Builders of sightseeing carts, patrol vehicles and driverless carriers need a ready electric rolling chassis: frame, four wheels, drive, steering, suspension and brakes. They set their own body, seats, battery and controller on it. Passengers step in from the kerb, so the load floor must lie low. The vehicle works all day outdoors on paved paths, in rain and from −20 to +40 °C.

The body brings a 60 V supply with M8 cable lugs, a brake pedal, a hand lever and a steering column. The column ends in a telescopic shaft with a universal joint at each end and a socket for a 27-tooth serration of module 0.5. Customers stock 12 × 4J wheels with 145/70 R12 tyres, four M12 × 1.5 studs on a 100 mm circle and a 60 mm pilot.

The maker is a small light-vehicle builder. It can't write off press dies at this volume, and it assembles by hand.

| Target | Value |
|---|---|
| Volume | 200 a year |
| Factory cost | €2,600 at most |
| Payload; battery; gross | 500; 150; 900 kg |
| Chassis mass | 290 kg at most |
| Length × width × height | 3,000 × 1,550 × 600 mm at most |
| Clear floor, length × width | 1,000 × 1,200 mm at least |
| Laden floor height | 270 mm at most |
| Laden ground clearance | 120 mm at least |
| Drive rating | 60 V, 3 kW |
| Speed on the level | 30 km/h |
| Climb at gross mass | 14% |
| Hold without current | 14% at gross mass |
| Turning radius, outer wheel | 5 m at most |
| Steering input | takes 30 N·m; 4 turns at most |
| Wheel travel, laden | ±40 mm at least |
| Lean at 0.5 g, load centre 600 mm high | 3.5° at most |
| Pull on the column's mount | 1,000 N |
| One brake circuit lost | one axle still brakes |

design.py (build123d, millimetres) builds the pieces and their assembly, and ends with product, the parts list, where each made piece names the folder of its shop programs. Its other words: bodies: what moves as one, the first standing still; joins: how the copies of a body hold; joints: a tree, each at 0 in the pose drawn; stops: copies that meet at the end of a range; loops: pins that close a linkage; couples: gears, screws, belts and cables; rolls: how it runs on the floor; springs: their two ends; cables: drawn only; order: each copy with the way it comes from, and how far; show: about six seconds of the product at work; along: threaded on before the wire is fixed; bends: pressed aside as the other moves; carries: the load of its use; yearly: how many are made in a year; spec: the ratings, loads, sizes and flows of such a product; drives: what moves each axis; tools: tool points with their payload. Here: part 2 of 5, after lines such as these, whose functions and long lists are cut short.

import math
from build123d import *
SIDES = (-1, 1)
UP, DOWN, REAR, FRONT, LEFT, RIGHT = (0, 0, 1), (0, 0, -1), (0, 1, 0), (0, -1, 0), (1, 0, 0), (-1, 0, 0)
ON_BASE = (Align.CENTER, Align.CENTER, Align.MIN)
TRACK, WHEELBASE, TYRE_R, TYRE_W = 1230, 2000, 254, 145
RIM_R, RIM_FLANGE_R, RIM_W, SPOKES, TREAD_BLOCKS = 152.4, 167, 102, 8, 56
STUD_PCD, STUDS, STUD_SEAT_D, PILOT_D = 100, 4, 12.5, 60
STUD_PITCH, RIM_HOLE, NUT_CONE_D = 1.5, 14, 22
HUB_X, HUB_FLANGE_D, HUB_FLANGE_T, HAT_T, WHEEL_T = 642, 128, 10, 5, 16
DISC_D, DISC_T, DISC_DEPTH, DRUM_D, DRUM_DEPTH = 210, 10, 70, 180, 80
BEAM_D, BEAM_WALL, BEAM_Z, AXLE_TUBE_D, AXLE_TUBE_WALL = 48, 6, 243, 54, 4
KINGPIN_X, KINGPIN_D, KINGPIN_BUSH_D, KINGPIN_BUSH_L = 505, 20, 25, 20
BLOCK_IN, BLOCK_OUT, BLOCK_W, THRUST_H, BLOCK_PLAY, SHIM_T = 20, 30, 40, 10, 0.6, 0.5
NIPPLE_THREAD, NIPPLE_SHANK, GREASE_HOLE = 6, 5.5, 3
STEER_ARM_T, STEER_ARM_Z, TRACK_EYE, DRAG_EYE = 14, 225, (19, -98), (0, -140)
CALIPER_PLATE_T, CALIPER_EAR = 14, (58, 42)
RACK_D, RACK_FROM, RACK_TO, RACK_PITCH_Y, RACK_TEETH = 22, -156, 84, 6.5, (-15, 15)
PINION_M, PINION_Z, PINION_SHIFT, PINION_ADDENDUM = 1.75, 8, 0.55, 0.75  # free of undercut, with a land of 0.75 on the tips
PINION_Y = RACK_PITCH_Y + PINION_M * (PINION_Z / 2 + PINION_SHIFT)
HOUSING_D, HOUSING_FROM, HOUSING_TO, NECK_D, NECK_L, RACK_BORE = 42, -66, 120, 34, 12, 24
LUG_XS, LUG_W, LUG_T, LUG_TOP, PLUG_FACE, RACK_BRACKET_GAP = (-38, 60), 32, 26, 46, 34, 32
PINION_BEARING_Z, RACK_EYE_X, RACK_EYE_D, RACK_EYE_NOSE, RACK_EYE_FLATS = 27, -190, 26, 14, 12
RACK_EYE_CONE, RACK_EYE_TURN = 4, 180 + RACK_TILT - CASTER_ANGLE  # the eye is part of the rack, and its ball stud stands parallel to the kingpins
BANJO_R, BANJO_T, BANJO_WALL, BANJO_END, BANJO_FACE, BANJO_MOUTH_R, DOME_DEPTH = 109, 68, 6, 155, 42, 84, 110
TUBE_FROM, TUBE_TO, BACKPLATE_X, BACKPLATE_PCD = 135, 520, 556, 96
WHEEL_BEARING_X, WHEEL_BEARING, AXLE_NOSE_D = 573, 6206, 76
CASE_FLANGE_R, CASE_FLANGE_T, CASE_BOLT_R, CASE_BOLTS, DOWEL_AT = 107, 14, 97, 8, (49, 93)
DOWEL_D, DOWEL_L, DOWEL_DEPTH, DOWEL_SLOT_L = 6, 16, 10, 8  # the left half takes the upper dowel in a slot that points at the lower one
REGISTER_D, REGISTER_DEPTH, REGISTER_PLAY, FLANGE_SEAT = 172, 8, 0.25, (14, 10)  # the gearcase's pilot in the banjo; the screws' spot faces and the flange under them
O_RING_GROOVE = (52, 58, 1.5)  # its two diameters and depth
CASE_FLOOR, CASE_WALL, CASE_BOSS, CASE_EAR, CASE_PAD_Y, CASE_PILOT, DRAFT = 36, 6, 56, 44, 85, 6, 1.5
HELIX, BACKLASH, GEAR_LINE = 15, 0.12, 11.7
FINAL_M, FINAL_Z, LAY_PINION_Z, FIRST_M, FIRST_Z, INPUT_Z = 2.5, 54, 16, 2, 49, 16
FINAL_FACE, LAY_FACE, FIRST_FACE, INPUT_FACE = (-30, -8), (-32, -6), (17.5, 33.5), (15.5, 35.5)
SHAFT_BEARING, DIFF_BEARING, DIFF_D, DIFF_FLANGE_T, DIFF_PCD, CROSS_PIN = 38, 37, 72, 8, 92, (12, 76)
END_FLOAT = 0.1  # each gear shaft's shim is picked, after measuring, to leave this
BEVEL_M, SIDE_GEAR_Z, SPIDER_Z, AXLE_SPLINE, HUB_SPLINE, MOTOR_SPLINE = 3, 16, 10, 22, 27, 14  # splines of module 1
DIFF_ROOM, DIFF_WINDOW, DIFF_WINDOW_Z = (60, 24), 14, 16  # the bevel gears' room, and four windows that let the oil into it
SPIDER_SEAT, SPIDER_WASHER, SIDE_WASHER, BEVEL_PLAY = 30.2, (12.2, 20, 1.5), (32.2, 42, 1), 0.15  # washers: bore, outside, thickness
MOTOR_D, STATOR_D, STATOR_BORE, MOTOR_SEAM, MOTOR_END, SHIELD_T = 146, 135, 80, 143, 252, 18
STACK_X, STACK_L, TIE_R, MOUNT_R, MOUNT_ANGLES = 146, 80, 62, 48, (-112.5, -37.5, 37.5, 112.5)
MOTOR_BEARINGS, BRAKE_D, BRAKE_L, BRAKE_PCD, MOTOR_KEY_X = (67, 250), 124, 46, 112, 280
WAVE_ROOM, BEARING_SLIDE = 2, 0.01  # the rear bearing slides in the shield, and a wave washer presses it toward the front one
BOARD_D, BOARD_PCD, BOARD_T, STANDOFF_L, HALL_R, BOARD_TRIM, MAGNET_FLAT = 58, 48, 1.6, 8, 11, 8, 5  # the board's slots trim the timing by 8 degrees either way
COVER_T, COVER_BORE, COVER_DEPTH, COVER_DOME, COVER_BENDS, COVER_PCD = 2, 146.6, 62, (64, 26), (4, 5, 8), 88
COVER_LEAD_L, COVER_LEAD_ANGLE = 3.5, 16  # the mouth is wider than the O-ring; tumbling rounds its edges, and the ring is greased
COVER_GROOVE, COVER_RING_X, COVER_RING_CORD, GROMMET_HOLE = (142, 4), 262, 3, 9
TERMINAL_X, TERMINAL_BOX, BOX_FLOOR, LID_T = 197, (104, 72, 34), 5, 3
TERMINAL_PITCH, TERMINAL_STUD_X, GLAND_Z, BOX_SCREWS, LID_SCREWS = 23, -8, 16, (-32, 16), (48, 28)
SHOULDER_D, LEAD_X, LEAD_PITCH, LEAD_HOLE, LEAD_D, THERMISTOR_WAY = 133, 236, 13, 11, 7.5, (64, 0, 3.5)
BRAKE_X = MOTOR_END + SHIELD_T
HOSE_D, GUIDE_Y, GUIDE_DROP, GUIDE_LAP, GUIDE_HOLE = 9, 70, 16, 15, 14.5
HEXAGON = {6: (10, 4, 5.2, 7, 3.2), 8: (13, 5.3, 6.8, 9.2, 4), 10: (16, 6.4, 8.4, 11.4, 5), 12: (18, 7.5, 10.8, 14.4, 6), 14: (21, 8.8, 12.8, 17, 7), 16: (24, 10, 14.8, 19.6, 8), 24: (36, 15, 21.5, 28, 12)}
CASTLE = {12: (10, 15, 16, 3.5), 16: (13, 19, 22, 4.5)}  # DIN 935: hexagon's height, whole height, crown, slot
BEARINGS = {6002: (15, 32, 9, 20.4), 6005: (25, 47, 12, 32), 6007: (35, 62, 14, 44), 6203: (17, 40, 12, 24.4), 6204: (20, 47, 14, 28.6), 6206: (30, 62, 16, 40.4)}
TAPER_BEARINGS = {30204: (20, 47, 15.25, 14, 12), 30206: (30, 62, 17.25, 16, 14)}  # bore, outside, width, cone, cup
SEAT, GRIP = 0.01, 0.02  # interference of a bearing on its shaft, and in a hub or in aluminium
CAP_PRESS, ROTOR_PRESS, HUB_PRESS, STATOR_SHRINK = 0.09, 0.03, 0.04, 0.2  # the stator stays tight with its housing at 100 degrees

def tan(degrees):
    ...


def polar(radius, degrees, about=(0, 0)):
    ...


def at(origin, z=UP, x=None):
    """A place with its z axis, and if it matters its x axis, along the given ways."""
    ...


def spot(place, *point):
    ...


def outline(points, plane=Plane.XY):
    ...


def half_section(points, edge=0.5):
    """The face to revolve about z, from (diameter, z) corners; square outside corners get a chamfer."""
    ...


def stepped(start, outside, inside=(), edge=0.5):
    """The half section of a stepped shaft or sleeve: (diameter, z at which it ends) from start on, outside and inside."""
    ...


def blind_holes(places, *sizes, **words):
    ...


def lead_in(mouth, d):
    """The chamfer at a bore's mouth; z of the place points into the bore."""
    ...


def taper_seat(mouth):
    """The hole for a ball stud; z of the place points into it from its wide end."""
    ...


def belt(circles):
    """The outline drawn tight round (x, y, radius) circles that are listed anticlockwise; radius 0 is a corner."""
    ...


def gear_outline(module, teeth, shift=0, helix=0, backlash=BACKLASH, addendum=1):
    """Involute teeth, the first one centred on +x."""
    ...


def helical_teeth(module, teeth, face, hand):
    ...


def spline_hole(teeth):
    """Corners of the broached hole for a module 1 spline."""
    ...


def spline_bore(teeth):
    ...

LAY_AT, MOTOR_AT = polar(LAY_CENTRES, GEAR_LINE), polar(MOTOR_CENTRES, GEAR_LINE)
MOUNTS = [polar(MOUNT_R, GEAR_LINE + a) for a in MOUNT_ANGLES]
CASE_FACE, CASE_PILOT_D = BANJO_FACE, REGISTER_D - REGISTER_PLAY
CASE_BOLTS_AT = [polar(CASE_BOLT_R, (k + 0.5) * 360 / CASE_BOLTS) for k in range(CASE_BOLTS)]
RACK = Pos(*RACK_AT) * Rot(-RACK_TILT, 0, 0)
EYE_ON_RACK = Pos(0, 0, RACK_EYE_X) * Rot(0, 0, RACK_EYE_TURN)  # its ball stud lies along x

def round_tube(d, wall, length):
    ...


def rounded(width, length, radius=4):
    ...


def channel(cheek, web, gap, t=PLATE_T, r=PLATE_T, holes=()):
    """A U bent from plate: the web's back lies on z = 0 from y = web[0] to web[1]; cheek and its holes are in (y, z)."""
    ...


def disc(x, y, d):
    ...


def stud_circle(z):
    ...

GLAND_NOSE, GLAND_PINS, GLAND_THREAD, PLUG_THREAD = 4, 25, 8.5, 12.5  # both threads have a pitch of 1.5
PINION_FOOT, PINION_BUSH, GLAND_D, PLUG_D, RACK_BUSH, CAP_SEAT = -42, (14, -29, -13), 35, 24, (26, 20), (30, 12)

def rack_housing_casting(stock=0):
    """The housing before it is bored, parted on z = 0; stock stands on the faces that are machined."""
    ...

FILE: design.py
def make_rack_housing():
    with BuildPart() as housing:
        add(rack_housing_casting())
        with Locations(at((0, 0, 0), LEFT)):
            bores = [(RACK_BUSH[0], HOUSING_FROM + RACK_BUSH[1]), (RACK_BORE, HOUSING_TO - CAP_SEAT[1]), (CAP_SEAT[0], HOUSING_TO)]
            add(Solid.revolve(stepped(HOUSING_FROM, bores, edge=0), 360, Axis.Z), mode=Mode.SUBTRACT)
        add([lead_in(at((HOUSING_FROM, 0, 0), LEFT), RACK_BUSH[0]), lead_in(at((HOUSING_TO, 0, 0), RIGHT), CAP_SEAT[0])], mode=Mode.SUBTRACT)
        with Locations((0, PINION_Y, 0)):
            bores = [(PINION_BUSH[0] - 0.15, PINION_BUSH[1]), (PINION_BUSH[0], PINION_BUSH[2]), (22, PINION_BEARING_Z), (32 - GRIP, PINION_BEARING_Z + 8), (GLAND_D - 1.5, LUG_TOP - GLAND_THREAD), (GLAND_D, LUG_TOP)]
            add(Solid.revolve(stepped(PINION_BUSH[1] - 0.5, bores, edge=0), 360, Axis.Z), mode=Mode.SUBTRACT)
        with Locations(at((0, 0, 0), FRONT)):
            add(Solid.revolve(stepped(0, [(PLUG_D - 1.5, PLUG_FACE - PLUG_THREAD), (PLUG_D, PLUG_FACE)], edge=0), 360, Axis.Z), mode=Mode.SUBTRACT)
        add(blind_holes([Pos(x, 0, LUG_TOP) for x in LUG_XS], 10, 26, thread=20), mode=Mode.SUBTRACT)
    return housing.part


def rack_section():
    nose, d = RACK_EYE_X - RACK_EYE_NOSE, RACK_D - 0.05
    return half_section([(0, nose), (RACK_EYE_D, nose), (RACK_EYE_D, RACK_FROM - RACK_EYE_CONE), (d, RACK_FROM), (d, RACK_TO), (0, RACK_TO)])


def make_rack():  # along z, with its teeth toward +y
    pitch, m = math.pi * PINION_M, PINION_M
    first, last = (k * pitch for k in RACK_TEETH)
    with BuildPart() as rack:
        revolve(rack_section(), Axis.Z)
        with Locations(*[EYE_ON_RACK * Pos(s * (STEER_ARM_T + RACK_EYE_D) / 2, 0, RACK_EYE_FLATS) for s in SIDES]):
            Box(RACK_EYE_D, RACK_EYE_D, 2 * RACK_EYE_D, align=(Align.CENTER, Align.CENTER, Align.MAX), mode=Mode.SUBTRACT)
        add(taper_seat(EYE_ON_RACK * at((-STEER_ARM_T / 2, 0, 0), LEFT)), mode=Mode.SUBTRACT)
        with Locations((0, RACK_PITCH_Y + m + 5, first - pitch)):
            Box(2 * RACK_D, 10, RACK_TO - first + 2 * pitch, align=ON_BASE, mode=Mode.SUBTRACT)
        half = [(RACK_PITCH_Y + h * m, pitch / 4 + BACKLASH / 2 + h * m * tan(20)) for h in (-1.25, 1.05)]
        gap = outline(half + [(y, -z) for y, z in half[::-1]], Plane.YZ)
        extrude([Pos(0, 0, k * pitch) * gap for k in range(RACK_TEETH[0], RACK_TEETH[1] + 1)], RACK_D, both=True, mode=Mode.SUBTRACT)
    return rack.part


PINION_FACE, SERRATION = (-10, 9.5), (72, 92, 0.5, 27)  # from, to, module, teeth


def make_steering_pinion():  # teeth are straight
    seat, (low, high, module, teeth) = PINION_BEARING_Z, SERRATION
    with BuildPart() as pinion:
        revolve(stepped(PINION_BUSH[1] + 1, [(9.96, PINION_FACE[0]), (10.8, seat - 3), (20, seat), (15 + SEAT, seat + 9), (14.3, seat + 10.1), (15, low - 10), (12, high)], edge=0.4), Axis.Z)
        extrude(Pos(0, 0, PINION_FACE[0]) * gear_outline(PINION_M, PINION_Z, PINION_SHIFT, addendum=PINION_ADDENDUM), PINION_FACE[1] - PINION_FACE[0], dir=UP)
        extrude(Pos(0, 0, low) * gear_outline(module, teeth, backlash=0.04), high - low, dir=UP)
    return pinion.part


def make_pinion_gland():
    with BuildPart() as gland:
        revolve(stepped(0, [(31, GLAND_NOSE), (GLAND_D, 16)], [(26, 9), (16, 16)]), Axis.Z)
        add(blind_holes([Pos(s * GLAND_PINS / 2, 0, 16) for s in SIDES], 4, 4), mode=Mode.SUBTRACT)
    return gland.part


PLUNGER_BACK, PLUNGER_POCKET, PLUG_Z, PLUG_L = 23.8, 9, 24, 23  # from the rack's axis; the plug is set to leave the rack 0.2 of lift
PLUNGER_SPRING = (11, 2, PLUG_Z - PLUNGER_BACK + PLUNGER_POCKET + 6)  # outside, wire, fitted length


def make_plunger():
    with BuildPart() as plunger:
        revolve(stepped(7, [(PLUG_D - 1.7, PLUNGER_BACK)], [(0, PLUNGER_BACK - PLUNGER_POCKET), (12, PLUNGER_BACK)]), Axis.Z)
        Cylinder(RACK_D / 2, 2 * RACK_D, rotation=(0, 90, 0), mode=Mode.SUBTRACT)
    return plunger.part


def make_plunger_spring():
    return round_tube(*PLUNGER_SPRING)


def make_plunger_plug():
    with BuildPart() as plug:
        revolve(stepped(0, [(PLUG_D, PLUG_L)], [(12, 6), (0, PLUG_L)], 1), Axis.Z)
        with BuildSketch(Plane.XY.offset(PLUG_L)) as socket:
            RegularPolygon(6, 6, major_radius=False)
            fillet(socket.vertices(), 2)
        extrude(amount=-7, mode=Mode.SUBTRACT)
    return plug.part


def make_rack_cap():
    d, depth = CAP_SEAT
    outside = [(d + CAP_PRESS, 1 - depth), (d + CAP_PRESS, 0), (45, 0), (45, 9), (42, 9), (42, 22), (40, 22), (40, 30), (26, 48)]
    with BuildPart() as cap:
        revolve(half_section(outside + [(0, 48), (0, 45), (RACK_BORE - 1, 45), (RACK_BORE - 1, 1 - depth)]), Axis.Z)
    return cap.part


def make_rack_bracket():  # its cheeks ride on the beam, and the end of its web butts against it
    beam = spot(RACK.inverse(), 0, 0, BEAM_Z) - Vector(0, 0, LUG_TOP)
    end = beam.Y - math.sqrt((BEAM_D / 2) ** 2 - beam.Z ** 2) - 0.2
    cheek = outline([(-14, 8), (end, 8), (end, 10), (beam.Y + 18, 10), (beam.Y + 18, 22), (beam.Y - 24, 40), (-14, 26)]) - disc(beam.Y, beam.Z, BEAM_D)
    return channel(cheek, (-14, end), RACK_BRACKET_GAP) - Cylinder(5.5, 20)


# ---------------------------------------------------------------- rear axle

BANJO_SOCKET_R, BANJO_SWEEP_R, DRAIN_FACE = 34, 70, 113


def banjo_outline(inset, end):
    """A ring that sweeps out to both tubes."""
    ring, arm, sweep = BANJO_R - inset, BANJO_SOCKET_R - inset, BANJO_SWEEP_R + inset
    centre = Vector(math.sqrt((ring + sweep) ** 2 - (arm + sweep) ** 2), arm + sweep)
    touch = centre.normalized() * ring
    middle = centre + ((touch + Vector(centre.X, arm)) / 2 - centre).normalized() * sweep
    edges = [Edge.make_line((s * end, -arm), (s * end, arm)) for s in SIDES]
    for v in SIDES:
        edges.append(Edge.make_three_point_arc((-touch.X, v * touch.Y), (0, v * ring), (touch.X, v * touch.Y)))
        for s in SIDES:
            edges += [Edge.make_three_point_arc((s * touch.X, v * touch.Y), (s * middle.X, v * middle.Y), (s * centre.X, v * arm)), Edge.make_line((s * centre.X, v * arm), (s * end, v * arm))]
    return Face(Wire(edges))


def banjo_body(inset, end):
    half = BANJO_T / 2 - inset
    with BuildPart() as body:
        extrude(Pos(0, 0, -half) * banjo_outline(inset, end), 2 * half, dir=UP)
        fillet([e for e in body.edges() if abs(e.center().Z) > half - 0.1 and abs(e.center().X) < end - 0.1], half - 1)
    return body.part


def banjo_outside(stock=0):
    """Parted on z = 0, with the dome toward -z and the gearcase's face toward +z."""
    face = BANJO_FACE + stock
    with BuildPart() as outside:
        add(banjo_body(0, BANJO_END + stock))
        revolve(half_section([(0, -DOME_DEPTH), (80, -DOME_DEPTH), (88, 3 - DOME_DEPTH), (166, -46), (172, -36), (176, -20), (216, 0), (2 * CASE_FLANGE_R - 1, face), (0, face)], 0), Axis.Z)
        with Locations(at((0, 0, 0), REAR)):
            add(Solid.revolve(half_section([(0, 90), (32, 90), (28, DRAIN_FACE + stock), (0, DRAIN_FACE + 1.5 * stock)], 0), 360, Axis.Z))
    return outside.part


def banjo_room(beyond=1):
    """What the core forms; it runs out of the three mouths."""
    dome = BANJO_WALL - DOME_DEPTH
    with BuildPart() as room:
        add(banjo_body(BANJO_WALL + 3, BANJO_END + beyond))
        revolve(half_section([(0, dome), (78, dome), (155, -43), (160, -20), (2 * BANJO_MOUTH_R, 10), (2 * BANJO_MOUTH_R, BANJO_FACE + beyond), (0, BANJO_FACE + beyond)], 0), Axis.Z)
    return room.part


def make_banjo():  # cast rather than pressed in halves, for a small lot
    with BuildPart() as banjo:
        add(banjo_outside())
        add(banjo_room(), mode=Mode.SUBTRACT)
        with Locations((0, 0, BANJO_FACE)):
            Hole(REGISTER_D / 2, REGISTER_DEPTH)
        add(lead_in(at((0, 0, BANJO_FACE), DOWN), REGISTER_D), mode=Mode.SUBTRACT)
        with Locations(*[at((s * TUBE_FROM, 0, 0), (s, 0, 0)) for s in SIDES]):
            Cylinder(AXLE_TUBE_D / 2 + 0.1, BANJO_END, align=ON_BASE, mode=Mode.SUBTRACT)
        add(blind_holes([Pos(x, y, BANJO_FACE) for x, y in CASE_BOLTS_AT], 8, 17, thread=15), mode=Mode.SUBTRACT)
        with Locations(at((0, 92, 0), REAR)):
            Cylinder(6, 30, align=ON_BASE, mode=Mode.SUBTRACT)  # M12 drain
    return banjo.part


def make_axle_tube():
    return round_tube(AXLE_TUBE_D, AXLE_TUBE_WALL, TUBE_TO - TUBE_FROM)


def backplate_bolts(z):
    return [(*polar(BACKPLATE_PCD / 2, 45 + 90 * k), z) for k in range(4)]


def make_axle_end():
    seat, (_, d, width, _) = WHEEL_BEARING_X - BACKPLATE_X, BEARINGS[WHEEL_BEARING]
    bores = [(AXLE_TUBE_D + 0.2, TUBE_TO - BACKPLATE_X), (44, seat - 10), (52, seat), (d - SEAT, seat + width), (d + 3, seat + width + 2.15), (d - SEAT, seat + width + 6)]
    with BuildPart() as end:
        revolve(stepped(-52, [(64, -10), (BACKPLATE_PCD + 18, 0), (AXLE_NOSE_D - 0.1, seat + width + 6)], bores), Axis.Z)
        with Locations(*backplate_bolts(0)):
            Hole(4)
    return end.part


HALF_SHAFT_D, COLLAR_D, INNER_SPLINE, OUTER_SPLINE = 30, 36, (11, 33), (619, HUB_X - 2)
HUB_NOSE_X = WHEEL_BEARING_X + BEARINGS[WHEEL_BEARING][2]
AXLE_WASHER, HALF_SHAFT_END = (17, 40, 6), HUB_X + 29  # a heavy washer carries the nut's force across the hub's spline
RELIEF, RELIEF_R = (608, 622), 3  # for the hob, with round ends; the hub's tight seat lies inboard of it and takes the wheel's bending


def half_shaft_section():
    (start, end), neck, seat = INNER_SPLINE, AXLE_SPLINE - 2.6, BEARINGS[WHEEL_BEARING][0] + SEAT
    inboard = [(0, start), (neck, start), (neck, end + 10), (25, end + 10), (25, 64), (HALF_SHAFT_D, 64), (HALF_SHAFT_D, WHEEL_BEARING_X - 40), (COLLAR_D, WHEEL_BEARING_X - 20)]
    outboard = [(COLLAR_D, WHEEL_BEARING_X), (seat, WHEEL_BEARING_X), (seat, RELIEF[0] + RELIEF_R), (HUB_SPLINE - 2.6, RELIEF[0] + RELIEF_R), (HUB_SPLINE - 2.6, OUTER_SPLINE[1])]
    return half_section(inboard + outboard + [(16, OUTER_SPLINE[1]), (16, HALF_SHAFT_END), (0, HALF_SHAFT_END)])


def make_half_shaft():
    middle = (HUB_SPLINE - 2.6) / 2 + RELIEF_R
    with BuildPart() as shaft:
        revolve(half_shaft_section(), Axis.Z)
        for teeth, (low, high) in ((AXLE_SPLINE, INNER_SPLINE), (HUB_SPLINE, OUTER_SPLINE)):
            extrude(Pos(0, 0, low) * gear_outline(1, teeth, backlash=0.04), high - low, dir=UP)
        revolve(Plane.XZ * belt([(middle, RELIEF[0] + RELIEF_R, RELIEF_R), (middle, RELIEF[1] - RELIEF_R, RELIEF_R)]), Axis.Z, mode=Mode.SUBTRACT)
    return shaft.part


def make_rear_hub():
    nose, seat = HUB_NOSE_X - HUB_X, BEARINGS[WHEEL_BEARING][0] + SEAT - HUB_PRESS
    with BuildPart() as hub:
        revolve(stepped(nose, [(40, nose + 8), (54, -HUB_FLANGE_T), (HUB_FLANGE_D, 0), (PILOT_D - 0.1, 20)], [(seat, RELIEF[0] + RELIEF_R - HUB_X), (spline_bore(HUB_SPLINE), 0), (44, 20)]), Axis.Z)
        extrude(Pos(0, 0, nose) * outline(spline_hole(HUB_SPLINE)), -nose, dir=UP, mode=Mode.SUBTRACT)
        with Locations(*stud_circle(0)):
            Hole(STUD_SEAT_D / 2)
    return hub.part


def make_brake_drum():
    with BuildPart() as drum:
        revolve(stepped(-DRUM_DEPTH, [(DRUM_D + 26, 12 - DRUM_DEPTH), (DRUM_D + 13, HAT_T)], [(DRUM_D, 0), (PILOT_D, HAT_T)], 1), Axis.Z)
        with Locations(*stud_circle(HAT_T)):
            Hole(6.5)
    return drum.part


CASE_RADII, CASE_PLUG_AT = (77, 57, 35), (157, 16)  # room round the three shafts; x and z of the filler and the breather
MOUNTS_AT = [(MOTOR_AT[0] + x, MOTOR_AT[1] + y) for x, y in MOUNTS]
DOWELS_AT = [(DOWEL_AT[0], s * DOWEL_AT[1]) for s in SIDES]
CASE_STOCK, JOINT_BOSS, JOINT_BOLTS_AT = 2, 22, [polar(69, GEAR_LINE + s * 80, LAY_AT) for s in SIDES]


def flange_back(z):
    """x of the gearcase flange's drafted back."""
    return CASE_FACE + CASE_FLANGE_T - abs(z) * tan(DRAFT)


def risen(face, side, low, high, draft=DRAFT):
    """The face drawn from low to high on that side of z = 0."""
    return Solid.extrude_taper(Pos(0, 0, side * low) * (face if face.normal_at().Z * side > 0 else -face), Vector(0, 0, side * (high - low)), draft)


def boss(x, y, radius, side, low, high):
    return at((x, y, side * low), (0, 0, side)) * Solid.make_cone(radius, radius - (high - low) * tan(DRAFT), high - low)


def gearcase_room(side):
    final, lay, first = CASE_RADII
    return risen(belt([(0, 0, final), (*LAY_AT, lay)]), side, -CASE_STOCK, CASE_FLOOR) + boss(*MOTOR_AT, first, side, -CASE_STOCK, CASE_FLOOR)


def mount_height(side):
    return CASE_BOSS if side > 0 else CASE_EAR


def gearcase_casting(side):
    """A gearcase half as cast: it opens toward z = 0 and stands on that side of it."""
    (final, lay, first), wall, stock, front = CASE_RADII, CASE_WALL, CASE_STOCK, CASE_FACE - CASE_PILOT
    with BuildPart() as case:
        add(risen(belt([(0, 0, final + wall), (*LAY_AT, lay + wall), (*MOTOR_AT, first + wall + 1), (*LAY_AT, lay + wall)]), side, -stock, CASE_FLOOR + wall))
        fillet(case.edges().group_by(Axis.Z)[-1 if side > 0 else 0], 5)
        add([boss(x, y, 11, side, -stock, mount_height(side) + stock) for x, y in MOUNTS_AT])
        add([boss(x, y, 11, side, -stock, JOINT_BOSS + (stock if side < 0 else 0)) for x, y in JOINT_BOLTS_AT])
        add(risen(Pos(CASE_PLUG_AT[0], CASE_PAD_Y + stock - 11) * rounded(26, 24), side, -stock, 30))
        split(bisect_by=Plane.YZ.offset(CASE_FACE + 4))
        flange = outline([(front, -side * stock), (flange_back(0) + stock * tan(DRAFT), -side * stock), (flange_back(CASE_FLANGE_R), side * CASE_FLANGE_R), (front + CASE_FLANGE_R * tan(1.1), side * CASE_FLANGE_R)], Plane.XZ)
        add(Solid.extrude(Pos(0, -CASE_FLANGE_R) * flange, (0, 2 * CASE_FLANGE_R, 0)) & at((0, 0, 0), LEFT) * Solid.make_cylinder(CASE_FLANGE_R, 80))
        add(gearcase_room(side), mode=Mode.SUBTRACT)
        add(risen(belt([(0, 0, 40), (*LAY_AT, 28)]), side, CASE_FLOOR, CASE_BOSS))
        add(boss(*MOTOR_AT, 33, side, CASE_FLOOR + 1, CASE_BOSS + (stock if side > 0 else 0)))
    return case.part


def gearcase_seats(side):
    """For each shaft: its place, the bearing's seat and the relief behind it, as (diameter, depth from the joint). The right half's seats also take the shims."""
    shim = SHIM_T + END_FLOAT if side < 0 else 0
    seat = SHAFT_BEARING + 12 + shim
    return [((0, 0), [(62 - GRIP, DIFF_BEARING + 14 + shim), (54, CASE_BOSS + 1)]), (LAY_AT, [(40 - GRIP, seat), (32, seat + 1)]),
            (MOTOR_AT, [(47 - GRIP, CASE_BOSS + CASE_STOCK + 1)] if side > 0 else [(47 - GRIP, seat), (39, seat + 1)])]


def dowel_holes(side):
    return [(x, y, 0) for x, y in (DOWELS_AT[:1] if side > 0 else DOWELS_AT)]


def dowel_slot_ends():
    x, y = DOWELS_AT[1]
    return [(x, y + s * (DOWEL_SLOT_L - DOWEL_D) / 2) for s in SIDES]


def dowel_slot():
    return belt([(x, y, DOWEL_D / 2) for x, y in dowel_slot_ends()])


def gearcase(side):
    toward = (0, 0, side)
    with BuildPart() as case:
        add(gearcase_casting(side))
        split(bisect_by=Plane.XY, keep=Keep.TOP if side > 0 else Keep.BOTTOM)
        add(at((CASE_FACE, 0, 0), RIGHT) * Solid.revolve(stepped(0, [(3 * CASE_FLANGE_R, 2 * CASE_PILOT)], [(CASE_PILOT_D, 2 * CASE_PILOT)], 0), 360, Axis.Z), mode=Mode.SUBTRACT)
        for (x, y), bores in gearcase_seats(side):
            add(at((x, y, 0), toward) * Solid.revolve(stepped(CASE_FLOOR - 1, bores, edge=0), 360, Axis.Z), mode=Mode.SUBTRACT)
            add(lead_in(at((x, y, side * CASE_FLOOR), toward), bores[0][0]), mode=Mode.SUBTRACT)
        faced = [(*MOTOR_AT, CASE_BOSS, 62)] if side > 0 else [(*p, CASE_EAR, 11) for p in MOUNTS_AT] + [(*p, JOINT_BOSS, 9) for p in JOINT_BOLTS_AT]
        for x, y, z, radius in faced:
            with Locations(at((x, y, side * z), toward)):
                Cylinder(radius, 30, align=ON_BASE, mode=Mode.SUBTRACT)
        for points, d in ((MOUNTS_AT, 9), (JOINT_BOLTS_AT, 8 if side > 0 else 9)):
            with Locations(*[at((x, y, 0), toward) for x, y in points]):
                Cylinder(d / 2, CASE_BOSS, align=ON_BASE, mode=Mode.SUBTRACT)
        with Locations(*[at((CASE_FACE + FLANGE_SEAT[1], y, z), LEFT) for z, y in CASE_BOLTS_AT if z * side > 0]):
            Cylinder(4.5, 2 * CASE_FLANGE_T, mode=Mode.SUBTRACT)
            Cylinder(FLANGE_SEAT[0] / 2, CASE_FLANGE_T, align=ON_BASE, mode=Mode.SUBTRACT)
        add(blind_holes([at(p, (0, 0, -side)) for p in dowel_holes(side)], DOWEL_D, DOWEL_DEPTH), mode=Mode.SUBTRACT)
        if side > 0:
            extrude(dowel_slot(), DOWEL_DEPTH, dir=UP, mode=Mode.SUBTRACT)
        with Locations(at((CASE_PLUG_AT[0], CASE_PAD_Y - 1, side * CASE_PLUG_AT[1]), FRONT)):
            Cylinder(6, 24, align=ON_BASE, mode=Mode.SUBTRACT)
            Box(30, 40, 10, align=(Align.CENTER, Align.CENTER, Align.MAX), mode=Mode.SUBTRACT)
    return case.part


def make_left_gearcase():
    return gearcase(1)


def make_right_gearcase():
    return gearcase(-1)


def diff_bolts(z):
    return [(*polar(DIFF_PCD / 2, 60 * k), z) for k in range(6)]


def diff_windows():
    return [at((*polar(DIFF_D / 2, 45 + 90 * k), DIFF_WINDOW_Z), (*polar(-1, 45 + 90 * k), 0)) for k in range(4)]


SPIDER_POCKET = (SPIDER_WASHER[1], 8, SPIDER_WASHER[1] / 2 + 0.5)  # the flat seat behind a spider gear: length, width and depth


def make_differential_half():
    length, width, depth = SPIDER_POCKET
    with BuildPart() as half:
        revolve(stepped(0, [(108, DIFF_FLANGE_T), (DIFF_D - 0.03, 30), (43, DIFF_BEARING), (35 + SEAT, DIFF_BEARING + 14)], [DIFF_ROOM, (32, 34), (26, DIFF_BEARING + 14)]), Axis.Z)
        with Locations(*diff_bolts(DIFF_FLANGE_T)):
            Hole(4.25)
        with BuildSketch():
            with Locations(*[(0, s * (SPIDER_SEAT - width / 2)) for s in SIDES]):
                SlotCenterToCenter(length, width)
        extrude(amount=depth, mode=Mode.SUBTRACT)
        Cylinder(CROSS_PIN[0] / 2, CROSS_PIN[1], rotation=(90, 0, 0), mode=Mode.SUBTRACT)
        with Locations(*[(0, s * CROSS_PIN[1] / 2, 0) for s in SIDES]):
            Sphere(CROSS_PIN[0] / 2, rotation=(90, 0, 0), mode=Mode.SUBTRACT)
        with Locations(*diff_windows()):
            Cylinder(DIFF_WINDOW / 2, DIFF_WINDOW, align=ON_BASE, mode=Mode.SUBTRACT)
    return half.part


def make_final_wheel():
    with BuildPart() as wheel:
        add(helical_teeth(FINAL_M, FINAL_Z, FINAL_FACE, 1))
        Cylinder(DIFF_D / 2, 100, mode=Mode.SUBTRACT)
        with Locations(*diff_bolts(FINAL_FACE[1])):
            Hole(4)
    return wheel.part


FIRST_BORE, FIRST_HUB = 28, 16
LAY_KEY, MOTOR_KEY = (8, 7, 28, 4), (6, 6, 18, 3.5)  # DIN 6885 A: width, height, length and depth in the shaft
LAY_KEY_X, FIRST_KEYWAY = FIRST_FACE[1] - 17, FIRST_BORE / 2 + 3.3


def keyway(d, z, key):
    """The floor of a parallel key's seat, on the +x side of a shaft."""
    width, _, length, depth = key
    return Plane.YZ.offset(d / 2 - depth) * belt([(0, z + s * (length - width) / 2, width / 2) for s in SIDES])


def make_layshaft():
    end = SHAFT_BEARING + 12
    with BuildPart() as shaft:
        revolve(stepped(-end, [(17 + SEAT, -SHAFT_BEARING), (23, LAY_FACE[0]), (34, FIRST_FACE[0] - FIRST_HUB), (FIRST_BORE - 0.01, FIRST_FACE[1] - 0.5), (17 + SEAT, end)]), Axis.Z)
        add(helical_teeth(FINAL_M, LAY_PINION_Z, LAY_FACE, -1))
        extrude(keyway(FIRST_BORE, LAY_KEY_X, LAY_KEY), LAY_KEY[1], dir=LEFT, mode=Mode.SUBTRACT)
    return shaft.part


def make_first_wheel():
    with BuildPart() as wheel:
        add(helical_teeth(FIRST_M, FIRST_Z, FIRST_FACE, -1))
        revolve(stepped(FIRST_FACE[0] - FIRST_HUB, [(46, FIRST_FACE[1])]), Axis.Z)
        Cylinder(FIRST_BORE / 2, 100, mode=Mode.SUBTRACT)
        Box(FIRST_KEYWAY, LAY_KEY[0], 100, align=(Align.MIN, Align.CENTER, Align.CENTER), mode=Mode.SUBTRACT)
    return wheel.part


def make_layshaft_spacer():
    length = SHAFT_BEARING - FIRST_FACE[1]
    with BuildPart() as spacer:
        revolve(stepped(0, [(34, length - 0.8), (24, length)], [(17.1, length)], 0.3), Axis.Z)
    return spacer.part


MOTOR_SPLINE_AT = (22, 43)


def make_input_pinion():
    end = SHAFT_BEARING + 12
    with BuildPart() as pinion:
        revolve(stepped(-end, [(25 + SEAT, -SHAFT_BEARING), (27.6, SHAFT_BEARING), (25 + SEAT, end)]), Axis.Z)
        add(helical_teeth(FIRST_M, INPUT_Z, INPUT_FACE, 1))
        revolve(stepped(-end, [(17, MOTOR_SPLINE_AT[0] - 1), (spline_bore(MOTOR_SPLINE), end)], edge=0), Axis.Z, mode=Mode.SUBTRACT)
        extrude(outline(spline_hole(MOTOR_SPLINE)), end, dir=UP, mode=Mode.SUBTRACT)
    return pinion.part


# ---------------------------------------------------------------- motor; z is the distance from the middle of the chassis

def tie_bolts(z):
    return [(*polar(TIE_R, 45 + 90 * k), z) for k in range(4)]


def brake_bolts(z):
    return [(*polar(BRAKE_PCD / 2, 90 + 120 * k), z) for k in range(3)]


def release_screws(z):
    return [(s * BRAKE_PCD / 2, 0, z) for s in SIDES]


def three(pcd, z, first=30):
    return [(*polar(pcd / 2, first + 120 * k), z) for k in range(3)]


def make_motor_bell():
    seat, spigot = MOTOR_BEARINGS[0], SHAFT_BEARING + 12
    outside = [(46.95, spigot), (46.95, CASE_BOSS), (MOTOR_D - 10, CASE_BOSS), (MOTOR_D, CASE_BOSS + 8), (MOTOR_D, MOTOR_SEAM), (STATOR_D + 5, MOTOR_SEAM), (STATOR_D + 5, MOTOR_SEAM + 3)]
    inside = [(SHOULDER_D, MOTOR_SEAM + 3), (SHOULDER_D, seat + 14), (47 - GRIP, seat + 14), (47 - GRIP, seat), (35, seat), (35, spigot)]
    with BuildPart() as bell:
        revolve(half_section(outside + inside, 0.8), Axis.Z)
        small, large, depth = O_RING_GROOVE
        revolve(stepped(CASE_BOSS, [(large, CASE_BOSS + depth)], [(small, CASE_BOSS + depth)], 0), Axis.Z, mode=Mode.SUBTRACT)
        with Locations(*[(x, y, seat + 14) for x, y in MOUNTS]):
            Hole(4)
        with Locations(*tie_bolts(CASE_BOSS)):
            Cylinder(3, seat + 14 - CASE_BOSS, align=ON_BASE, mode=Mode.SUBTRACT)
    return bell.part


def make_motor_housing():
    with BuildPart() as housing:
        revolve(stepped(MOTOR_SEAM, [(MOTOR_D, MOTOR_END)], [(STATOR_D + 5.1, MOTOR_SEAM + 3.3), (STATOR_D - STATOR_SHRINK, STACK_X + STACK_L + 0.3), (SHOULDER_D, MOTOR_END)], 0.8), Axis.Z)
        for x, z, d in [(0, TERMINAL_X + x, 4) for x in BOX_SCREWS] + [(k * LEAD_PITCH, LEAD_X, LEAD_HOLE) for k in (-1, 0, 1)]:
            with Locations(at((x, 0, z), REAR)):
                Cylinder(d / 2, MOTOR_D, align=ON_BASE, mode=Mode.SUBTRACT)
    return housing.part


def make_motor_shield():
    seat, (groove_d, groove_w), (x, y, d) = MOTOR_BEARINGS[1], COVER_GROOVE, THERMISTOR_WAY
    outside = [(SHOULDER_D - 0.05, MOTOR_END), (MOTOR_D, COVER_RING_X - groove_w / 2), (groove_d, COVER_RING_X + groove_w / 2), (MOTOR_D, BRAKE_X)]
    with BuildPart() as shield:
        revolve(stepped(seat, outside, [(47 + BEARING_SLIDE, seat + 14 + WAVE_ROOM), (24, BRAKE_X)], 0.8), Axis.Z)
        with Locations(*tie_bolts(BRAKE_X)):
            CounterBoreHole(3.3, 5.5, 7)
        with Locations(*brake_bolts(BRAKE_X)):
            Hole(3)
        with Locations((x, y, BRAKE_X)):
            Hole(d / 2)
    return shield.part


MAGNET_X, BRAKE_HUB_L = BRAKE_X + BRAKE_L + 2, 20
BRAKE_CLIP_X = BRAKE_X + BRAKE_HUB_L
ROTOR_KEY, ROTOR_KEY_X = LAY_KEY, STACK_X + STACK_L / 2  # this key and the magnet's flat face the same way, which times the sensor to the rotor


def make_motor_shaft():
    (low, high), (front, rear) = MOTOR_SPLINE_AT, MOTOR_BEARINGS
    steps = [(MOTOR_SPLINE - 2.6, high + 14), (20 + SEAT, front + 14), (26, STACK_X - 8), (30, STACK_X), (26 + ROTOR_PRESS, STACK_X + STACK_L), (25, rear), (20 + SEAT, BRAKE_X),
             (17.98, BRAKE_CLIP_X), (17, BRAKE_CLIP_X + 1.3), (17.98, MAGNET_X), (12, MAGNET_X + 5)]
    with BuildPart() as shaft:
        revolve(stepped(low, steps), Axis.Z)
        extrude(Pos(0, 0, low) * gear_outline(1, MOTOR_SPLINE, backlash=0.04), high - low, dir=UP)
        extrude(keyway(18, MOTOR_KEY_X, MOTOR_KEY), MOTOR_KEY[1], dir=LEFT, mode=Mode.SUBTRACT)
        extrude(keyway(26, ROTOR_KEY_X, ROTOR_KEY), ROTOR_KEY[1], dir=LEFT, mode=Mode.SUBTRACT)
        with Locations((MAGNET_FLAT, 0, MAGNET_X)):
            Box(4, 12, 6, align=(Align.MIN, Align.CENTER, Align.MIN), mode=Mode.SUBTRACT)
    return shaft.part


COVER_GROMMETS = [at((d / 2 + COVER_T, 0, z), LEFT) for d, z in ((COVER_DOME[0], 12), (COVER_BORE, COVER_DOME[1] + 16))]  # sensor lead, brake lead


def cover_solid(offset):
    """The inside of the can, or with offset its outside. z runs from the dome toward the mouth."""
    (dome, step), end = COVER_DOME, COVER_DOME[1] + COVER_DEPTH
    corners = [(dome / 2 + offset, -offset), (dome / 2 + offset, step - offset), (COVER_BORE / 2 + offset, step - offset)]
    with BuildPart() as solid:
        with BuildSketch(Plane.XZ) as section:
            Polygon((0, -offset), *corners, (COVER_BORE / 2 + offset, end), (0, end), align=None)
            for corner, radius, side in zip(corners, COVER_BENDS, (1, -1, 1)):
                fillet(section.vertices().sort_by_distance(corner)[0], radius + side * offset)
        revolve(axis=Axis.Z)
    return solid.part


def cover_mouth():
    """(diameter, z) at both ends of the O-ring's lead-in."""
    end = COVER_DOME[1] + COVER_DEPTH
    return [(COVER_BORE, end - COVER_LEAD_L), (COVER_BORE + 2 * COVER_LEAD_L * tan(COVER_LEAD_ANGLE), end)]


def make_sensor_cover():  # one sealed can over brake and sensor; its shoulder is screwed to the brake
    with BuildPart() as cover:
        add(cover_solid(COVER_T))
        add(cover_solid(0), mode=Mode.SUBTRACT)
        revolve(half_section(cover_mouth() + [(0, z) for _, z in cover_mouth()[::-1]], 0), Axis.Z, mode=Mode.SUBTRACT)
        for points, d in ((three(COVER_PCD, COVER_DOME[1], -30), 4.5), (release_screws(COVER_DOME[1]), GROMMET_HOLE)):
            with Locations(*points):
                Cylinder(d / 2, 3 * COVER_T, mode=Mode.SUBTRACT)
        with Locations(*COVER_GROMMETS):
            Cylinder(GROMMET_HOLE / 2, 4 * COVER_T, mode=Mode.SUBTRACT)
    return cover.part


def make_hall_board():
    with BuildPart() as board:
        with BuildSketch():
            Circle(BOARD_D / 2)
            for k in range(3):
                SlotArc(Edge.make_three_point_arc(*(polar(BOARD_PCD / 2, 30 + 120 * k + s * BOARD_TRIM) for s in (-1, 0, 1))), 3.2, mode=Mode.SUBTRACT)
        extrude(amount=BOARD_T)
    return board.part


# ---------------------------------------------------------------- bought: fasteners, bearings, seals

def hexagon(flats, height):
    with BuildPart() as prism:
        with BuildSketch():
            RegularPolygon(flats / 2, 6, major_radius=False)
        extrude(amount=height)
        bevel = flats * 0.06
        revolve(half_section([(0, 0), (flats - 0.2, 0), (flats * 1.17, bevel), (flats * 1.17, height - bevel), (flats - 0.2, height), (0, height)], 0), Axis.Z, mode=Mode.INTERSECT)
    return prism.part


def shank(d, length):
    return half_section([(0, -length), (d - 1.2, -length), (d, 0.6 - length), (d, 0), (0, 0)], 0)


def hex_bolt(d, length):
    with BuildPart() as bolt:
        add(hexagon(*HEXAGON[d][:2]))
        revolve(shank(d, length), Axis.Z)
    return bolt.part

def cap_screw(d, length):
    head, key = {3: (5.5, 2.5), 4: (7, 3), 6: (10, 5), 8: (13, 6)}[d]
    with BuildPart() as screw:
        Cylinder(head / 2, d, align=ON_BASE)
        revolve(shank(d, length), Axis.Z)
        with BuildSketch(Plane.XY.offset(d)):
            RegularPolygon(key / 2, 6, major_radius=False)
        extrude(amount=-0.55 * d, mode=Mode.SUBTRACT)
    return screw.part


def nut(d, kind="plain"):
    flats, _, plain, lock, thin = HEXAGON[d]
    with BuildPart() as body:
        add(hexagon(flats, thin if kind == "thin" else plain))
        if kind == "lock":
            revolve(half_section([(0, plain), (0.94 * flats, plain), (0.94 * flats, lock - 1), (0.8 * flats, lock), (0, lock)], 0), Axis.Z)
        Cylinder(d / 2, 60, mode=Mode.SUBTRACT)
    return body.part


def castle_nut(d):
    hexagon_h, height, crown, slot = CASTLE[d]
    with BuildPart() as body:
        add(hexagon(HEXAGON[d][0], hexagon_h))
        Cylinder(crown / 2, height, align=ON_BASE)
        with Locations(*[Pos(0, 0, hexagon_h) * Rot(0, 0, 60 * k) for k in range(3)]):
            Box(2 * crown, slot, height, align=ON_BASE, mode=Mode.SUBTRACT)
        Cylinder(d / 2, 60, mode=Mode.SUBTRACT)
    return body.part


def split_pin(hole, crown):
    """Along x through a castle nut, with its eye toward +x; its legs are spread after fitting and drawn straight"""
    d = hole - 0.3
    with BuildPart() as pin:
        Cylinder(d / 2, crown + 2 * d, rotation=(0, 90, 0))
        with Locations((crown / 2 + 1.5 * d, 0, 0)):
            Torus(0.7 * d, 0.3 * d, rotation=(90, 0, 0))
    return pin.part


def make_wheel_nut():  # z = 0 is the wheel's face; the cone lies below it
    tip = RIM_HOLE + 1
    depth = (NUT_CONE_D - tip) / 2 / tan(30)
    with BuildPart() as body:
        add(hexagon(19, 14))
        revolve(half_section([(0, -depth), (tip, -depth), (NUT_CONE_D, 0), (NUT_CONE_D, 1.5), (18, 1.5), (18, 18), (12, 22), (0, 22)], 0), Axis.Z)
        with Locations((0, 0, -depth)):
            Cylinder(6, depth + 16, align=ON_BASE, mode=Mode.SUBTRACT)
    return body.part


def turned(*section, **words):
    with BuildPart() as piece:
        revolve(stepped(*section, **words), Axis.Z)
    return piece.part


def ring(bore, outside, width, edge=0):
    return turned(0, [(outside, width)], [(bore, width)], edge=edge)


def raceway(number, play=0):
    """Corners, in rising z, of the row of balls where it runs in the inner ring."""
    _, _, width, shoulder = BEARINGS[number]
    return [(d, width / 2 + z) for d, z in ((shoulder, -width / 4 - play), (shoulder - 2 - play, -width / 8), (shoulder - 2 - play, width / 8), (shoulder, width / 4 + play))]


def inner_ring(number):
    bore, _, width, shoulder = BEARINGS[number]
    with BuildPart() as piece:
        revolve(half_section([(bore, 0), (shoulder, 0), *raceway(number, 0.1), (shoulder, width), (bore, width)], 0.3), Axis.Z)
    return piece.part


def outer_ring(number):  # with its balls and shields
    _, outside, width, shoulder = BEARINGS[number]
    race, balls = outside - 6, [(d + 0.1, z) for d, z in [(shoulder, 0.3), *raceway(number), (shoulder, width - 0.3)]]
    with BuildPart() as piece:
        revolve(half_section([(outside, width), (outside, 0), (race, 0), (race, 0.3), *balls, (race, width - 0.3), (race, width)], 0.3), Axis.Z)
    return piece.part


def taper_bearing(number, part):
    """The cone with its rollers, or the cup; z = 0 is the cone's back."""
    bore, outside, width, cone, cup = TAPER_BEARINGS[number]

    def track(z):
        return outside - 3 - 2 * (z - width + cup) * tan(13)

    if part == "cup":
        section = [(track(width - cup) + 0.1, width - cup), (outside, width - cup), (outside, width), (track(width) + 0.1, width)]
    else:
        section = [(bore, 0), (bore + 12, 0), (bore + 12, 1), (track(2), 2), (track(cone), cone), (bore, cone)]
    with BuildPart() as piece:
        revolve(half_section(section, 0.3), Axis.Z)
    return piece.part


def make_thrust_shroud():  # the upper race, with a pressed cap that reaches down over the lower one
    return turned(0, [(37, THRUST_H - 0.5)], [(KINGPIN_D, THRUST_H / 2 - 0.02), (35.4, THRUST_H - 0.5)], edge=0.3)


def flanged_bush(bore, outside, length, flange_d, flange_t):
    """z = 0 is the flange's underside."""
    return turned(flange_t - length, [(outside, 0), (flange_d, flange_t)], [(bore, flange_t)])


def make_wave_washer():  # drawn 0.2 higher than its room; free it is 3 high
    outside, bore, t, height = 46.6, 38, 0.5, WAVE_ROOM + 0.2
    with BuildPart() as washer:
        with BuildSketch(Plane.XZ):
            with BuildLine():
                for z in (0, t):
                    ThreePointArc((-outside / 2 - 0.1, z - 0.1), (0, z + height - t - 0.1), (outside / 2 + 0.1, z - 0.1))
                for s in SIDES:
                    Line((s * (outside / 2 + 0.1), -0.1), (s * (outside / 2 + 0.1), t - 0.1))
            make_face()
        extrude(amount=outside, both=True)
        add(Pos(0, 0, -1) * ring(bore, outside, height + 2), mode=Mode.INTERSECT)
    return washer.part


def make_grease_nipple():  # DIN 71412 A
    with BuildPart() as nipple:
        add(hexagon(7, 3))
        revolve(shank(NIPPLE_THREAD, NIPPLE_SHANK), Axis.Z)
        revolve(half_section([(0, 3), (5.5, 3), (4, 6), (6.5, 7.5), (6.5, 8), (4, 10), (0, 10)], 0), Axis.Z)
    return nipple.part


def lip_seal(shaft, outside, width):
    with BuildPart() as seal:
        revolve(half_section([(outside, 0), (outside, width), (outside - 3, width), (outside - 3, 2), (shaft + 4, 2), (shaft + 3, width - 1), (shaft, width - 1), (shaft, width - 2), (shaft + 1, 0)], 0), Axis.Z)
    return seal.part


def circlip(bore, outside, thickness):
    with BuildPart() as clip:
        add(ring(bore, outside, thickness))
        Box(outside, bore / 5, 3 * thickness, align=(Align.MIN, Align.CENTER, Align.CENTER), mode=Mode.SUBTRACT)
    return clip.part


def parallel_key(key):
    with BuildPart() as bar:
        extrude(keyway(2 * key[3], 0, key), key[1], dir=LEFT)
    return bar.part


WASHER_T, PLUG_SHANK, DRAIN_PLUG_L = 1.5, 14, 12


def screw_plug(height):
    """An M12 oil plug; a tall one is the breather."""
    with BuildPart() as plug:
        add(hexagon(17, 6))
        revolve(shank(12, PLUG_SHANK), Axis.Z)
        if height > 6:
            revolve(stepped(6, [(9, height - 10), (17, height)], edge=1), Axis.Z)
    return plug.part


def make_drain_plug():  # it seals on a taper thread, which is drawn and tapped parallel
    with BuildPart() as plug:
        revolve(shank(12, DRAIN_PLUG_L), Axis.Z)
        with BuildSketch():
            RegularPolygon(3, 6, major_radius=False)
        extrude(amount=-5, mode=Mode.SUBTRACT)
    return plug.part


# ---------------------------------------------------------------- bought: wheels and brakes

def make_tyre():
    r, seat, bead = TYRE_R, RIM_R, RIM_W / 2

    def crown(z):
        return r - z * z / 400

    grooves = [(-25, 7, 7), (0, 7, 7), (25, 7, 7)]
    with BuildPart() as tyre:
        with BuildSketch(Plane.XZ):
            with BuildLine():
                ThreePointArc((crown(48), -48), (r, 0), (crown(48), 48))
                ThreePointArc((r - 15, -44), (r - 11, 0), (r - 15, 44))
                for s in SIDES:
                    Spline([(crown(48), s * 48), (r - 15, s * 61), (r - 32, s * 69.5), (r - 52, s * TYRE_W / 2), (r - 72, s * 68), (RIM_FLANGE_R + 1, s * 59)])
                    Polyline([(RIM_FLANGE_R + 1, s * 59), (RIM_FLANGE_R + 1, s * bead), (seat, s * bead), (seat, s * (bead - 11)), (RIM_FLANGE_R + 3, s * (bead - 6))])
                    Spline([(RIM_FLANGE_R + 3, s * (bead - 6)), (r - 70, s * 60), (r - 50, s * 67), (r - 28, s * 60), (r - 15, s * 44)])
            make_face()
            for z, width, depth in grooves + [(s * 35, 1.6, 4) for s in SIDES]:
                with Locations((crown(z), z)):
                    Rectangle(2 * depth, width, mode=Mode.SUBTRACT)
        revolve(axis=Axis.Z)
        slots = []
        for s in SIDES:
            shoulder = Solid.extrude(outline([(r - 7, s * 40), (r + 1, s * 40), (r + 1, s * 72), (r - 28, s * 72), (r - 14, s * 55)], Plane.XZ), (0, 3, 0))
            sipe = Solid.extrude(outline([(0, s * 7), (1.6, s * 7), (9.6, s * 23), (7, s * 23)], Plane.YZ.offset(r - 4)), (6, 0, 0))
            slots += [Rot(0, 0, (k + s / 4) * 360 / TREAD_BLOCKS) * cut for k in range(TREAD_BLOCKS) for cut in (shoulder, sipe)]
        add(slots, mode=Mode.SUBTRACT)
    return tyre.part


WHEEL_FACE = HUB_X + HAT_T - TRACK / 2


def make_rim():
    lip, seat, bead, face = 2 * RIM_FLANGE_R, 2 * RIM_R, RIM_W / 2, WHEEL_FACE
    barrel = [(lip, -bead - 9), (lip, -bead), (seat, -bead), (seat, -34), (seat - 8, -28), (seat - 8, -8), (274, 2), (274, 24), (seat, 34), (seat, bead), (lip, bead), (lip, bead + 9)]
    centre = [(lip - 12, bead + 9), (seat - 10, bead + 2), (250, bead), (150, face + WHEEL_T + 5), (132, face + WHEEL_T), (PILOT_D, face + WHEEL_T), (PILOT_D, face), (140, face), (160, face + 8), (250, face + 7)]
    inside = [(265, 26), (265, 0), (seat - 17, -10), (seat - 17, -30), (seat - 9, -36), (seat - 9, -bead - 2), (lip - 14, -bead - 9)]
    with BuildPart() as rim:
        revolve(half_section(barrel + centre + inside, 1.5), Axis.Z)
        window = belt([(86, 0, 14), (113, -22, 9), (113, 22, 9)])
        extrude([Rot(0, 0, (k + 0.5) * 360 / SPOKES) * Pos(0, 0, face) * window for k in range(SPOKES)], 30, dir=UP, mode=Mode.SUBTRACT)
        with Locations(*stud_circle(face + WHEEL_T)):
            CounterSinkHole(RIM_HOLE / 2, NUT_CONE_D / 2, counter_sink_angle=60)
    return rim.part


def make_wheel_stud():
    return turned(-HUB_FLANGE_T - 4, [(18, -HUB_FLANGE_T), (STUD_SEAT_D, -1), (12, HAT_T + WHEEL_T + 13)])


def make_grease_cap():
    with BuildPart() as cap:
        revolve(half_section([(47.15, -8), (47.15, 0), (52, 0), (52, 2), (46, 2), (38, 14), (0, 14), (0, 12.8), (36, 12.8), (44.6, 0), (44.6, -8)], 0), Axis.Z)
    return cap.part


DISC_X = HUB_X - DISC_DEPTH - KINGPIN_X - BLOCK_OUT  # the disc's inner face, from the caliper plate
PAD = (78, 103, 54, 9)  # inner and outer radius, length, thickness
PISTON_X = 93  # from the wheel's axis
PAD_EAR, PAD_PIN, PAD_PIN_X, PAD_PLAY = (22, 20), 5, 110, 0.2  # each pad hangs by its ear on a pin, in a slot of the caliper's bridge


def bleed_screw():
    with BuildPart() as screw:
        with BuildSketch():
            RegularPolygon(3.5, 6, major_radius=False)
        extrude(amount=6)
        revolve(stepped(6, [(4, 9), (6, 13)]), Axis.Z)
    return screw.part


def make_caliper():  # a piston on each side of the disc; x is radial and z runs outward from its plate
    y, z = CALIPER_EAR
    far, span = DISC_X + DISC_T + PAD[3], DISC_T + 2 * PAD[3]
    with BuildPart() as caliper:
        extrude(belt([(y, -z, 10), (96, -26, 14), (96, 26, 14), (y, z, 10)]), 12, dir=UP)
        with Locations((y - 12, 0, 0)):
            Cylinder(26, 30, mode=Mode.SUBTRACT)
        with Locations((PISTON_X, 0, 0)):
            Cylinder(19, far + DISC_X - PAD[3], align=ON_BASE)
        extrude(Pos(98, 0, 16) * rounded(46, 62, 10), far + 12 - 16, dir=UP)
        with Locations((0, 0, DISC_X - PAD[3])):
            Box(DISC_D + 4, 100, span, align=ON_BASE, mode=Mode.SUBTRACT)
        with Locations((DISC_D / 2, 0, DISC_X - PAD[3])):
            Box(PAD_EAR[0] + PAD_PLAY, PAD_EAR[1] + PAD_PLAY, span, align=ON_BASE, mode=Mode.SUBTRACT)
        with Locations((PAD_PIN_X, 0, DISC_X - PAD[3])):
            Cylinder(PAD_PIN / 2, span, align=ON_BASE)
        with Locations(*[at((106, s * 30, 22), (0, s, 0)) for s in SIDES]):  # a bleed screw at each end, so that one is on top on either side
            add(bleed_screw())
        with Locations((y, -z, 12), (y, z, 12)):
            Hole(4)
    return caliper.part


def make_brake_pad():
    inner, outer, length, thickness = PAD
    with BuildPart() as pad:
        extrude(Pos((inner + outer) / 2, 0) * rounded(outer - inner, length, 6), thickness - 0.15, dir=UP)
        extrude(Pos(DISC_D / 2, 0) * rounded(*PAD_EAR, 2), thickness - 0.15, dir=UP)
        with Locations((PAD_PIN_X, 0, thickness)):
            Hole((PAD_PIN + PAD_PLAY) / 2)
    return pad.part


SHOE_Z, SHOE_W, SHOE_HOOK, SHOE_PIN_X, SPREADER_Y, INLET = 10, 36, (36, 46), 68, 66, (14, 8)


RIVET_D, RIVET_X, BLEED_Y, CABLE_ENTRY = 6, 7, 78, (-86, 13, 14)  # the hand-brake cable's sleeve: height, diameter and length


def make_backing_plate():
    with BuildPart() as backing:
        revolve(half_section([(AXLE_NOSE_D, 0), (216, 0), (224, 4), (224, 13), (219, 13), (219, 6), (213, 3), (AXLE_NOSE_D, 3)], 0), Axis.Z)
        with Locations(at((0, CABLE_ENTRY[0], 0), DOWN)):
            Cylinder(CABLE_ENTRY[1] / 2, CABLE_ENTRY[2], align=ON_BASE)
        with Locations((0, CABLE_ENTRY[0], 3)):
            Hole(HOSE_D / 2)
        with Locations((0, BLEED_Y, 3)):
            Hole(3.5)
        with Locations(*backplate_bolts(3)):
            Hole(4.5)
        with Locations(*[(s * SHOE_PIN_X, 0, 3) for s in SIDES]):
            Hole(2)
        with Locations((0, SPREADER_Y, 3)):
            Hole(INLET[0] / 2)
        with Locations(*[(s * RIVET_X, -SPREADER_Y, 3) for s in SIDES]):
            Hole(RIVET_D / 2)
    return backing.part


def make_brake_shoe():  # toward +x
    lining, web = DRUM_D - 0.6, SHOE_Z + SHOE_W / 2
    with BuildPart() as shoe:
        revolve(stepped(SHOE_Z, [(lining, SHOE_Z + SHOE_W)], [(lining - 12, web - 2), (110, web + 2), (lining - 12, SHOE_Z + SHOE_W)], edge=0), Axis.Z)
        split(bisect_by=Plane.YZ.offset(26))
        with Locations((SHOE_PIN_X, 0, 0)):
            add(Solid.revolve(stepped(-2, [(10, 0), (4, 3), (8, web)], edge=0), 360, Axis.Z))
        with Locations(*[(SHOE_HOOK[0], s * SHOE_HOOK[1], web + 2) for s in SIDES]):
            Hole(1.4)
        with Locations(*[(LEVER_PIN[0], s * LEVER_PIN[1], web + 2) for s in SIDES]):
            Hole(RIVET_D / 2)
    return shoe.part


def shoe_spreader(d, y, inlet=False):
    """The wheel cylinder, with its inlet and bleed screw through the backing plate, or the riveted adjuster: a barrel between the shoes on a foot."""
    with BuildPart() as spreader:
        with Locations(at((0, y, SHOE_Z + SHOE_W / 2), LEFT)):
            Cylinder(d / 2, 40)
            Cylinder(6, 52)
        with Locations((0, y, 3)):
            Box(24, d - 6, SHOE_W / 2 + 4, align=ON_BASE)
        if inlet:
            with Locations((0, y, -INLET[1])):
                Cylinder(INLET[0] / 2, INLET[1] + 3, align=ON_BASE)
            with Locations(at((0, BLEED_Y, -1), DOWN)):
                add(bleed_screw())
                Cylinder(3, SHOE_W / 2, align=(Align.CENTER, Align.CENTER, Align.MAX))
        else:
            with Locations(*[(s * RIVET_X, y, 0) for s in SIDES]):
                add(Solid.revolve(stepped(-2, [(RIVET_D + 3, 0), (RIVET_D, 3)], edge=0), 360, Axis.Z))
    return spreader.part


LEVER_PIN, LEVER_TIP, LEVER_Z = (52, 47), (36, -64), SHOE_Z + SHOE_W / 2 + 6


def make_parking_lever():  # it hangs on a pin in one shoe, and its strut on a pin in the other
    with BuildPart() as lever:
        for arm in ([(*LEVER_PIN, 7), (66, -10, 8)], [(66, -10, 8), (*LEVER_TIP, 5)], [(*LEVER_PIN, 5), (-LEVER_PIN[0], LEVER_PIN[1], 5)]):
            extrude(Pos(0, 0, LEVER_Z) * belt(arm), 3, dir=UP)
        with Locations(*[(s * LEVER_PIN[0], LEVER_PIN[1], LEVER_Z) for s in SIDES]):
            add(Solid.revolve(stepped(-10, [(RIVET_D + 3, -8), (RIVET_D, -4), (RIVET_D + 3, 0)], edge=0), 360, Axis.Z))
    return lever.part


def make_shoe_spring():  # a coil with an eye through each shoe's web
    eye = SHOE_HOOK[0] - 4.2
    with BuildPart() as spring:
        Cylinder(4, 2 * eye - 18, rotation=(0, 90, 0))
        Cylinder(0.8, 2 * eye - 9, rotation=(0, 90, 0))
        with Locations(*[(s * eye, 0, 0) for s in SIDES]):
            Torus(4.5, 1, rotation=(90, 0, 0))
    return spring.part


MASTER_FLANGE, MASTER_PORTS = 14, (60, 112)
